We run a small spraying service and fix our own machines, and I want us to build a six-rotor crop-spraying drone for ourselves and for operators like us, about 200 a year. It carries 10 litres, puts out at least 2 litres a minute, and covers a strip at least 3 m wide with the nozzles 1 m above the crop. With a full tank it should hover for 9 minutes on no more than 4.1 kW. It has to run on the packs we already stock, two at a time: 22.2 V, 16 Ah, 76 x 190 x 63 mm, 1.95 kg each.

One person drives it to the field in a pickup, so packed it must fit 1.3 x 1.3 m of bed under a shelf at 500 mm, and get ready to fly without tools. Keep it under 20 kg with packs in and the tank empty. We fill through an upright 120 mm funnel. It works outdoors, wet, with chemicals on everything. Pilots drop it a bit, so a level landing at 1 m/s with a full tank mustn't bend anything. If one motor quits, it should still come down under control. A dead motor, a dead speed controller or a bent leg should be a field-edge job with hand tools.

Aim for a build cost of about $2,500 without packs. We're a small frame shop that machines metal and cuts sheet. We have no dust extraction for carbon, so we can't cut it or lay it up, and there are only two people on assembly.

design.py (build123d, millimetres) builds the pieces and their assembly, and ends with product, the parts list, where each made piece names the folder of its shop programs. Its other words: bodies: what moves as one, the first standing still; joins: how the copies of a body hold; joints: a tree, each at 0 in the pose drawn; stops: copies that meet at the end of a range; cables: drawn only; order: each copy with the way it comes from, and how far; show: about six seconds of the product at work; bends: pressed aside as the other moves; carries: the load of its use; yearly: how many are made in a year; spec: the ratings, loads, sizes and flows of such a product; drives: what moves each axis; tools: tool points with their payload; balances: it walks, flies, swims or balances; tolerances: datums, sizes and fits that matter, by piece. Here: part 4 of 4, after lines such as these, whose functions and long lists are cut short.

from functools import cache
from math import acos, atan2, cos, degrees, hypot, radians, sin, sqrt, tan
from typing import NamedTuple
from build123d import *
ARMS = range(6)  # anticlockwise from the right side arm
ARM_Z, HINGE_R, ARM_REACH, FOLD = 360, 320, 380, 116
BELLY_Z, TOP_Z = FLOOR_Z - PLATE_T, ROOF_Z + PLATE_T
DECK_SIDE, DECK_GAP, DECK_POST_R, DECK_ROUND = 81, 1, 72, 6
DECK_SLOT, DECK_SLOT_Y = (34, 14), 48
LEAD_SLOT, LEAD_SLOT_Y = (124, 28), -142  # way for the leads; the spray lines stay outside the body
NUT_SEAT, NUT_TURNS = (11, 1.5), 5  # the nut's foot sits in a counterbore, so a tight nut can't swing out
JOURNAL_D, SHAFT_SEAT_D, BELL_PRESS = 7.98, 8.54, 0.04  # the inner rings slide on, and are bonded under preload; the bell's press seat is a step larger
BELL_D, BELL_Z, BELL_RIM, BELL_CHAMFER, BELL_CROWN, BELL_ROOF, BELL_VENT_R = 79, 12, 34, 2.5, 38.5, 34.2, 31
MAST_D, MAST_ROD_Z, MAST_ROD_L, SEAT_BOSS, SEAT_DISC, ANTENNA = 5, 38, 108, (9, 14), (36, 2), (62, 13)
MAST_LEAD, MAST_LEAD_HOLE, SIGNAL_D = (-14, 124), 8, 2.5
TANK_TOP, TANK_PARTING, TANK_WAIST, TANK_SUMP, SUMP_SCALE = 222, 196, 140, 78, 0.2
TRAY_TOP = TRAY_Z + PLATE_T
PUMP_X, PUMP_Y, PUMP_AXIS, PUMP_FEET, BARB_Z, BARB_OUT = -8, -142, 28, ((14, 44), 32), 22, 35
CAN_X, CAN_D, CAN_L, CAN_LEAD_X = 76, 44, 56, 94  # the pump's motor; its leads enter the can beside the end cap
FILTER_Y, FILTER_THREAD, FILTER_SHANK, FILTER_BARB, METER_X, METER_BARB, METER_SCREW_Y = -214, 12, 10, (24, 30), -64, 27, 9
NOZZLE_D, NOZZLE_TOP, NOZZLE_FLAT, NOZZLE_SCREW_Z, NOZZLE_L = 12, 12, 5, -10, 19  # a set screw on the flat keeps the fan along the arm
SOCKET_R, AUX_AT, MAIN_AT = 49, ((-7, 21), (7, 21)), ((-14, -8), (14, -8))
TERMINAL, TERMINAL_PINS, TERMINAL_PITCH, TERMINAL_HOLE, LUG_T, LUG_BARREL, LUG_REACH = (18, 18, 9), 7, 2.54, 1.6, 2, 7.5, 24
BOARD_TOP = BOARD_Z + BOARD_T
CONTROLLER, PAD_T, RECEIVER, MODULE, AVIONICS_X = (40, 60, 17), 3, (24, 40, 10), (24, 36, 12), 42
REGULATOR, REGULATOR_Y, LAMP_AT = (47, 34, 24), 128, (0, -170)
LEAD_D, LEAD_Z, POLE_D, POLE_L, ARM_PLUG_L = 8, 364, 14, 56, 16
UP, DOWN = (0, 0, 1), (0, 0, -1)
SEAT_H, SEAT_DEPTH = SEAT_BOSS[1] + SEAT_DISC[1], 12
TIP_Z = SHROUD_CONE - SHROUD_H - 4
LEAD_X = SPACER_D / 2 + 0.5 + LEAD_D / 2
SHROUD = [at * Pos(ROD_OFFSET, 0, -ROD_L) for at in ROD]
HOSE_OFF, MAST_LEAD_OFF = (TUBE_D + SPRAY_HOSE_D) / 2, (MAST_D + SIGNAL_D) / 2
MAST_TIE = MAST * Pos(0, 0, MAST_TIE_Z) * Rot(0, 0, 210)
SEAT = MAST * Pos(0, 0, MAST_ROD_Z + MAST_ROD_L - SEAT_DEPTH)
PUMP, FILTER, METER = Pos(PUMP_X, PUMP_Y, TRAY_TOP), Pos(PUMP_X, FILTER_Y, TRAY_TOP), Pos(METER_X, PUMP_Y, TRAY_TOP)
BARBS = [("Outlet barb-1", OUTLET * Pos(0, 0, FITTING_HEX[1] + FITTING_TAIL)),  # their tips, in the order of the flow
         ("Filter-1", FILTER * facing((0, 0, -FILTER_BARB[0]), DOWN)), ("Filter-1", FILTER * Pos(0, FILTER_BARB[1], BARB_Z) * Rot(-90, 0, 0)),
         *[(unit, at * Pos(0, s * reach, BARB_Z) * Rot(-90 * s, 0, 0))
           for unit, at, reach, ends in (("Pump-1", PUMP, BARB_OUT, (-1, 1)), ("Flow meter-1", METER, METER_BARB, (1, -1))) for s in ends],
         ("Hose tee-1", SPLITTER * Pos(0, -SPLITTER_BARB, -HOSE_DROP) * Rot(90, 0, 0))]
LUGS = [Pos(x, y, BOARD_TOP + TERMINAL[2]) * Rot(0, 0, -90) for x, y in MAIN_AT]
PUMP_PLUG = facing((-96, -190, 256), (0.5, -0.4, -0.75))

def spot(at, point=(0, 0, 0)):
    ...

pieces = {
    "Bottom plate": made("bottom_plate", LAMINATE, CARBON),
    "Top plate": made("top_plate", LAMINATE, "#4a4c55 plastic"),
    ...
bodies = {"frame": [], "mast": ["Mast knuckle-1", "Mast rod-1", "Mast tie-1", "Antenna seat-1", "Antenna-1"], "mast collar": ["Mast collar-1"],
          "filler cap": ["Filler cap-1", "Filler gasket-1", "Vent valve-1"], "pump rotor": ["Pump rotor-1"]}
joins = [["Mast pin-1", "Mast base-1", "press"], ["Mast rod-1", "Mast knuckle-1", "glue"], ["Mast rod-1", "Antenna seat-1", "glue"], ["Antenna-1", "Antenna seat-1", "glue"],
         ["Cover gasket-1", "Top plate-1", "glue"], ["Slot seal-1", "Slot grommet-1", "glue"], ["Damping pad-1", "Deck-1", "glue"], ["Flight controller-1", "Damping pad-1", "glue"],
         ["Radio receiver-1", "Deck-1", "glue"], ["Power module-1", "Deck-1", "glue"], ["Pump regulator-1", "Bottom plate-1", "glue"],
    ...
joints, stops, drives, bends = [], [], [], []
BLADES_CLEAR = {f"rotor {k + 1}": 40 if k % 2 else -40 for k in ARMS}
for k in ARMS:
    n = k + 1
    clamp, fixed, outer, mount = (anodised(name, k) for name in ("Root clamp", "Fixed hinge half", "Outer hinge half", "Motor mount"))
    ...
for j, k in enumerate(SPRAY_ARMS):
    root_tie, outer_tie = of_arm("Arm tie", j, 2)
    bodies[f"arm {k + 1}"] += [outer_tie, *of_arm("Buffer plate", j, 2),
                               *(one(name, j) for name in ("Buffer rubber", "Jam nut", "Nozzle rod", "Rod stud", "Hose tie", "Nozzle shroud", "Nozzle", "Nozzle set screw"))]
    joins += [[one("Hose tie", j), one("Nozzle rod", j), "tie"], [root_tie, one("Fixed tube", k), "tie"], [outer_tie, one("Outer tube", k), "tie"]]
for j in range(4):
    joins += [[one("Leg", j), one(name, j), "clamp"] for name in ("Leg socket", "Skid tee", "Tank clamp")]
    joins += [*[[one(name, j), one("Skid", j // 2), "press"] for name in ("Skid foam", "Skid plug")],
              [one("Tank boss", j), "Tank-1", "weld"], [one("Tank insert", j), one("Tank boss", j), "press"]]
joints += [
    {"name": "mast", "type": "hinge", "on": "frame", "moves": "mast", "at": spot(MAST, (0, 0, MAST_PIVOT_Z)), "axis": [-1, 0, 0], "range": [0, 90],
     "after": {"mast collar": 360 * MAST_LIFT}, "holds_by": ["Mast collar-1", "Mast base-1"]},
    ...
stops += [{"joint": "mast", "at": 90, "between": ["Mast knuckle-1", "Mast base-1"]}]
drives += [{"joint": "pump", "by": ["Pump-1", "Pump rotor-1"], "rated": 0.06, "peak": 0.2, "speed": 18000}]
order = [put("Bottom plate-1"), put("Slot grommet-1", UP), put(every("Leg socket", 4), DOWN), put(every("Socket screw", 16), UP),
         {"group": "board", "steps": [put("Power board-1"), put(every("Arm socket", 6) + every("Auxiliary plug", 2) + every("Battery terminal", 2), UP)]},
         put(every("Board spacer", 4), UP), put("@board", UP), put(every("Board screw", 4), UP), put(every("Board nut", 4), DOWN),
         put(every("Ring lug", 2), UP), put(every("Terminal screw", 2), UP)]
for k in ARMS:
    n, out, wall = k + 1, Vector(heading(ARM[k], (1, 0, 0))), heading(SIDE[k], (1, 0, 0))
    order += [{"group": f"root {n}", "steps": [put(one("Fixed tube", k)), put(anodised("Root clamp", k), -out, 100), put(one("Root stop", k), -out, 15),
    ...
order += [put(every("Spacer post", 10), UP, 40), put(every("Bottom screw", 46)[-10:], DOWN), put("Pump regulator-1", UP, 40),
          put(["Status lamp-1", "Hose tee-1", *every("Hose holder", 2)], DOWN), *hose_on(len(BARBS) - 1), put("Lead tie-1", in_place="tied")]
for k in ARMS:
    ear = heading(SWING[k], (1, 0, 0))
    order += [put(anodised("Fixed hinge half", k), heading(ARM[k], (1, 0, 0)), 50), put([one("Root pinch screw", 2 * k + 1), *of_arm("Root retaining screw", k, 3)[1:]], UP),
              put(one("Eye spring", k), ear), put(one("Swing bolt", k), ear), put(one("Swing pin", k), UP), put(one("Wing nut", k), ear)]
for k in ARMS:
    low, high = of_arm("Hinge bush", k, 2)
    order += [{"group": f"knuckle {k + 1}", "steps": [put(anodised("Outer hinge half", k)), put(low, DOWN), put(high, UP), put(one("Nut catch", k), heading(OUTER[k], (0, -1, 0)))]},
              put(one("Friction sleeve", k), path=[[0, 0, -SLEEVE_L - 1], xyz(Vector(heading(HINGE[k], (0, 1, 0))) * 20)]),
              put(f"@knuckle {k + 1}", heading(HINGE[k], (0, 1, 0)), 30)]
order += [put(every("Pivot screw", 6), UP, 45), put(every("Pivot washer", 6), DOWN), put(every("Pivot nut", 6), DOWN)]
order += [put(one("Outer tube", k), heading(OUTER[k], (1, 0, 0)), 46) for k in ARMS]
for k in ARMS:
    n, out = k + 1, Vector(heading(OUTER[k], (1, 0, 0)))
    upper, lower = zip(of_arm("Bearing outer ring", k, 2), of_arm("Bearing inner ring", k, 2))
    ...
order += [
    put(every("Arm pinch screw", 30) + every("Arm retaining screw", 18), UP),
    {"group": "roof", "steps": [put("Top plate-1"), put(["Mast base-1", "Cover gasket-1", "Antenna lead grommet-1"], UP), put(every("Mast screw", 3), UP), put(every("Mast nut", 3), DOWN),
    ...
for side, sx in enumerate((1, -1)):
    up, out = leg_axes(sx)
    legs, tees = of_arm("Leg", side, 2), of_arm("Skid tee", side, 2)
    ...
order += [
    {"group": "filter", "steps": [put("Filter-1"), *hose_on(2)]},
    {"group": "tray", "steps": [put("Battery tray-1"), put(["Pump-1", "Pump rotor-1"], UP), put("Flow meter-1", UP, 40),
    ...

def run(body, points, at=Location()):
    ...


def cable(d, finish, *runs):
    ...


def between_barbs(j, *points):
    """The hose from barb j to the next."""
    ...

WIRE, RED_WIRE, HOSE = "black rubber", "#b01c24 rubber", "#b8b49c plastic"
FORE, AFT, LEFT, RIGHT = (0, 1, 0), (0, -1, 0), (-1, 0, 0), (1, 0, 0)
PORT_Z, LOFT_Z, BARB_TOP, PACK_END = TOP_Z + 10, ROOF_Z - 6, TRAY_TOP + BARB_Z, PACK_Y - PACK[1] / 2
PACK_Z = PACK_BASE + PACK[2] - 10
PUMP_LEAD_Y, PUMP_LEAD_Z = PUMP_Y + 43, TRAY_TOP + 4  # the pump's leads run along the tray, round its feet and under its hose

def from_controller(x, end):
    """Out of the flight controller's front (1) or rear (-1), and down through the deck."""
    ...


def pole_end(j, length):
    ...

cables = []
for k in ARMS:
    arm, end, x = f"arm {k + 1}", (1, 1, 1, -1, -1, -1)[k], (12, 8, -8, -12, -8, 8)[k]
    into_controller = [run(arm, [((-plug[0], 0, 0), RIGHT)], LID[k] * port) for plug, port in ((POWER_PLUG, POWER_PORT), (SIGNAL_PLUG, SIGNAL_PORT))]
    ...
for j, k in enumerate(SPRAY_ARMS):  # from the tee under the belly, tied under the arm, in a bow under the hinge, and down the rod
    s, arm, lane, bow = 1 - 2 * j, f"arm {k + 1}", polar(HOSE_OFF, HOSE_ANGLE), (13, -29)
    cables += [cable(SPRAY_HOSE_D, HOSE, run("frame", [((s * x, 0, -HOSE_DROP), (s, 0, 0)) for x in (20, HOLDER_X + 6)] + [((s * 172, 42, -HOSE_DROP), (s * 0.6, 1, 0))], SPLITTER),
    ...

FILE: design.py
for j, (finish, s, x) in enumerate(((RED_WIRE, -1, 22), (WIRE, 1, 40))):
    cables += [cable(LEAD_D, finish, run("frame", [((LUG_REACH, 0, LUG_BARREL / 2), RIGHT)], LUGS[j]),
                     run("frame", [((s * LEAD_X, -DECK_POST_R, LEAD_Z), AFT), ((x - 16, -112, LEAD_Z - 3), (0.5, -1, -0.3)), ((x, LEAD_SLOT_Y - 1, BELLY_Z + 1), (0.4, -0.7, -0.65))]), pole_end(j, 0))]
cables += [
    cable(LEAD_D, RED_WIRE, pole_end(0, POLE_L), run("frame", [((92, -240, 248), (1, 0.35, -0.5)), ((120, -190, 240), (0.1, 1, 0.2)), ((104, -120, 266), (-0.7, 1, 0.5)), ((62, PACK_END, PACK_Z), FORE)])),
    cable(LEAD_D, WIRE, pole_end(1, POLE_L), run("frame", [((106, -218, 247), (1, 0.8, 0.1)), ((112, -170, 282), (-0.5, 1, 0.7)), ((66, -116, 298), (-1, 0.6, -0.2)),
                                                           ((14, -99, PACK_Z - 12), (-1, 0.1, -0.2)), ((-14, PACK_END, PACK_Z - 14), FORE)])),
    cable(LEAD_D, WIRE, run("frame", [((14, PACK_END, PACK_Z + 4), AFT)]), pole_end(3, 0)),
    cable(LEAD_D, RED_WIRE, pole_end(3, POLE_L), pole_end(2, 0)),
    cable(LEAD_D, RED_WIRE, pole_end(2, POLE_L), run("frame", [((-94, -220, 250), (-1, 0.3, 0.1)), ((-116, -166, 274), (0.1, 1, 0.4)), ((-82, -108, 288), (0.7, 1, 0.15)), ((-62, PACK_END, PACK_Z), FORE)])),
    *[cable(2.5, finish, run("frame", [((-REGULATOR[0] / 2 + 6 + d, REGULATOR_Y - REGULATOR[1] / 2, ARM_Z), AFT), ((-32 + d, 40, LOFT_Z), AFT), ((-32 + d, -100, LOFT_Z - 4), AFT),
                                       ((-50 + 2 * d, LEAD_SLOT_Y, BELLY_Z), (-0.4, -0.7, -1)), ((-92 + 4 * d, -172, 306), (-0.7, -0.4, -1))]), run("frame", [((d - 2, 0, 0), UP)], PUMP_PLUG))
      for finish, d in ((WIRE, 0), (RED_WIRE, 4))],
    *[cable(2.5, finish, run("frame", [((d - 2, 0, 24), UP)], PUMP_PLUG), run("frame", [((-56, -201 + d, 240), (1, 0.2, 0.5)), ((-36 - d, -170, 246), (0, 1, -0.1)),
                                                                                       ((-36 - d, -120, PUMP_LEAD_Z), FORE), *(((x, PUMP_LEAD_Y + d, PUMP_LEAD_Z), RIGHT) for x in (-15, 55))]),
            run("frame", [((CAN_LEAD_X + d, CAN_D / 2, PUMP_AXIS), AFT)], PUMP))
      for finish, d in ((WIRE, 0), (RED_WIRE, 4))],
    *[cable(2, finish, run("frame", [((AUX_AT[0][0] + d, AUX_AT[0][1], BOARD_TOP + 16), UP), ((-10 + d, 38, LOFT_Z + 2), FORE), ((-8 + d, 74, LOFT_Z - 6), FORE),
                                     ((d, REGULATOR_Y - REGULATOR[1] / 2, ARM_Z), FORE)])) for finish, d in ((WIRE, -2.5), (RED_WIRE, 2.5))],
    *[cable(2, finish, run("frame", [((AUX_AT[1][0] + d, AUX_AT[1][1], BOARD_TOP + 16), UP), ((9 + d, 34, LOFT_Z + 1), FORE), ((11 + d, DECK_SLOT_Y, TOP_Z + 1), UP),
                                     ((28 + d, 44, PORT_Z + 2), (1, -0.7, 0)), ((AVIONICS_X + d, MODULE[1] / 2, TOP_Z + 6), AFT)])) for finish, d in ((WIRE, -2.5), (RED_WIRE, 2.5))],
    *[cable(2.5, WIRE, run("frame", [((s * AVIONICS_X, -size[1] / 2, TOP_Z + 6), AFT), ((s * 29, -42, TOP_Z + 8), (-s, 0, 0)), ((s * 16, -CONTROLLER[1] / 2, PORT_Z), FORE)]))
      for s, size in ((1, MODULE), (-1, RECEIVER))],
    cable(SIGNAL_D, WIRE, from_controller(3, 1), run("frame", [((10, 66, LOFT_Z - 6), FORE), ((14, REGULATOR_Y - REGULATOR[1] / 2, ARM_Z), FORE)])),

    cable(SIGNAL_D, WIRE, from_controller(-3, 1), run("frame", [((-10, 66, LOFT_Z - 2), FORE), ((MAST_LEAD[0], MAST_LEAD[1] - 12, LOFT_Z - 2), FORE), ((*MAST_LEAD, TOP_Z), UP)]),
          run("mast", [((MAST_LEAD_OFF, 0, z), UP) for z in (-4, 30)], MAST_TIE), run("mast", [((-SEAT_DISC[0] / 2 - 4, 0, SEAT_H), UP)], SEAT)),
    cable(SIGNAL_D, WIRE, from_controller(-3, -1), run("frame", [((-22, -74, LOFT_Z), (-0.3, -1, 0)), ((-30, LEAD_SLOT_Y, BELLY_Z), (-0.4, 0, -1)), ((METER_X, PUMP_Y, TRAY_TOP + 32), DOWN)])),
    cable(SIGNAL_D, WIRE, from_controller(3, -1), run("frame", [((-12, -66, LOFT_Z), (-0.6, -1, 0.1)), ((-17, -118, ARM_Z + 2), (0, -1, -0.4)), ((-13, LEAD_SLOT_Y - 2, BELLY_Z + 3), (0, -0.6, -1)),
                                                           ((-10, LAMP_AT[1] + 8, BELLY_Z - 5), AFT)])),
    between_barbs(0, ((0, -150, 100), (0, -1, 1))), between_barbs(2),
    between_barbs(4, (((PUMP_X + METER_X) / 2, PUMP_Y + BARB_OUT + (PUMP_X - METER_X) / 2, BARB_TOP), LEFT), ((METER_X, PUMP_Y + BARB_OUT, BARB_TOP), AFT)),
    between_barbs(6, ((-44, -202, 280), (0.7, -0.1, 0.8)), ((-8, -172, 318), (0.4, 1, 0.6)))]


def all_arms(joint, value):
    return {f"{joint} {k + 1}": value for k in ARMS}


product = {
    "name": "Folding hexacopter crop spraying drone, 10 litres",
    "yearly": 200,
    "pieces": pieces, "bodies": bodies, "joins": joins, "joints": joints, "stops": stops, "bends": bends, "drives": drives, "cables": cables, "order": order,
    "tolerances": {"Motor shaft": {"features": [{"at": [SHAFT_SEAT_D / 2, 0, BELL_CROWN], "size": "h6"}]}},
    "balances": True,
    "tools": [{"on": "Tank-1", "at": [0, 25, TANK_TOP], "payload_kg": 10}],
    "carries": [{"on": ["Tank-1"], "newtons": 100}],
    "show": [{"move": BLADES_CLEAR, "seconds": 0.4}, {"move": all_arms("fold", -FOLD), "seconds": 1.8}, {"move": all_arms("swing", 90), "seconds": 0.5}, {"move": all_arms("lock", 360 * NUT_TURNS), "seconds": 0.7},
             {"move": {**all_arms("rotor", 2880), "pump": 2880}, "seconds": 3, "steady": True}],
    "spec": {"grams": 15000, "volts": 44.4, "watts": 4100, "run_hours": 0.15, "use": "outdoor, wet", "rpm": 4100,
             "flows": [{"of": "water", "bar": 0, "in": [0, 0, TANK_SUMP], "out": spot(BARBS[0][1], (0, 0, -2)), "bore": 3.5},
                       *({"of": "water", "bar": 3, "in": spot(at, (0, 0, NOZZLE_TOP - 2)), "out": spot(at, (0, 0, TIP_Z - NOZZLE_L + 1)), "bore": 1.5} for at in SHROUD)]},
}
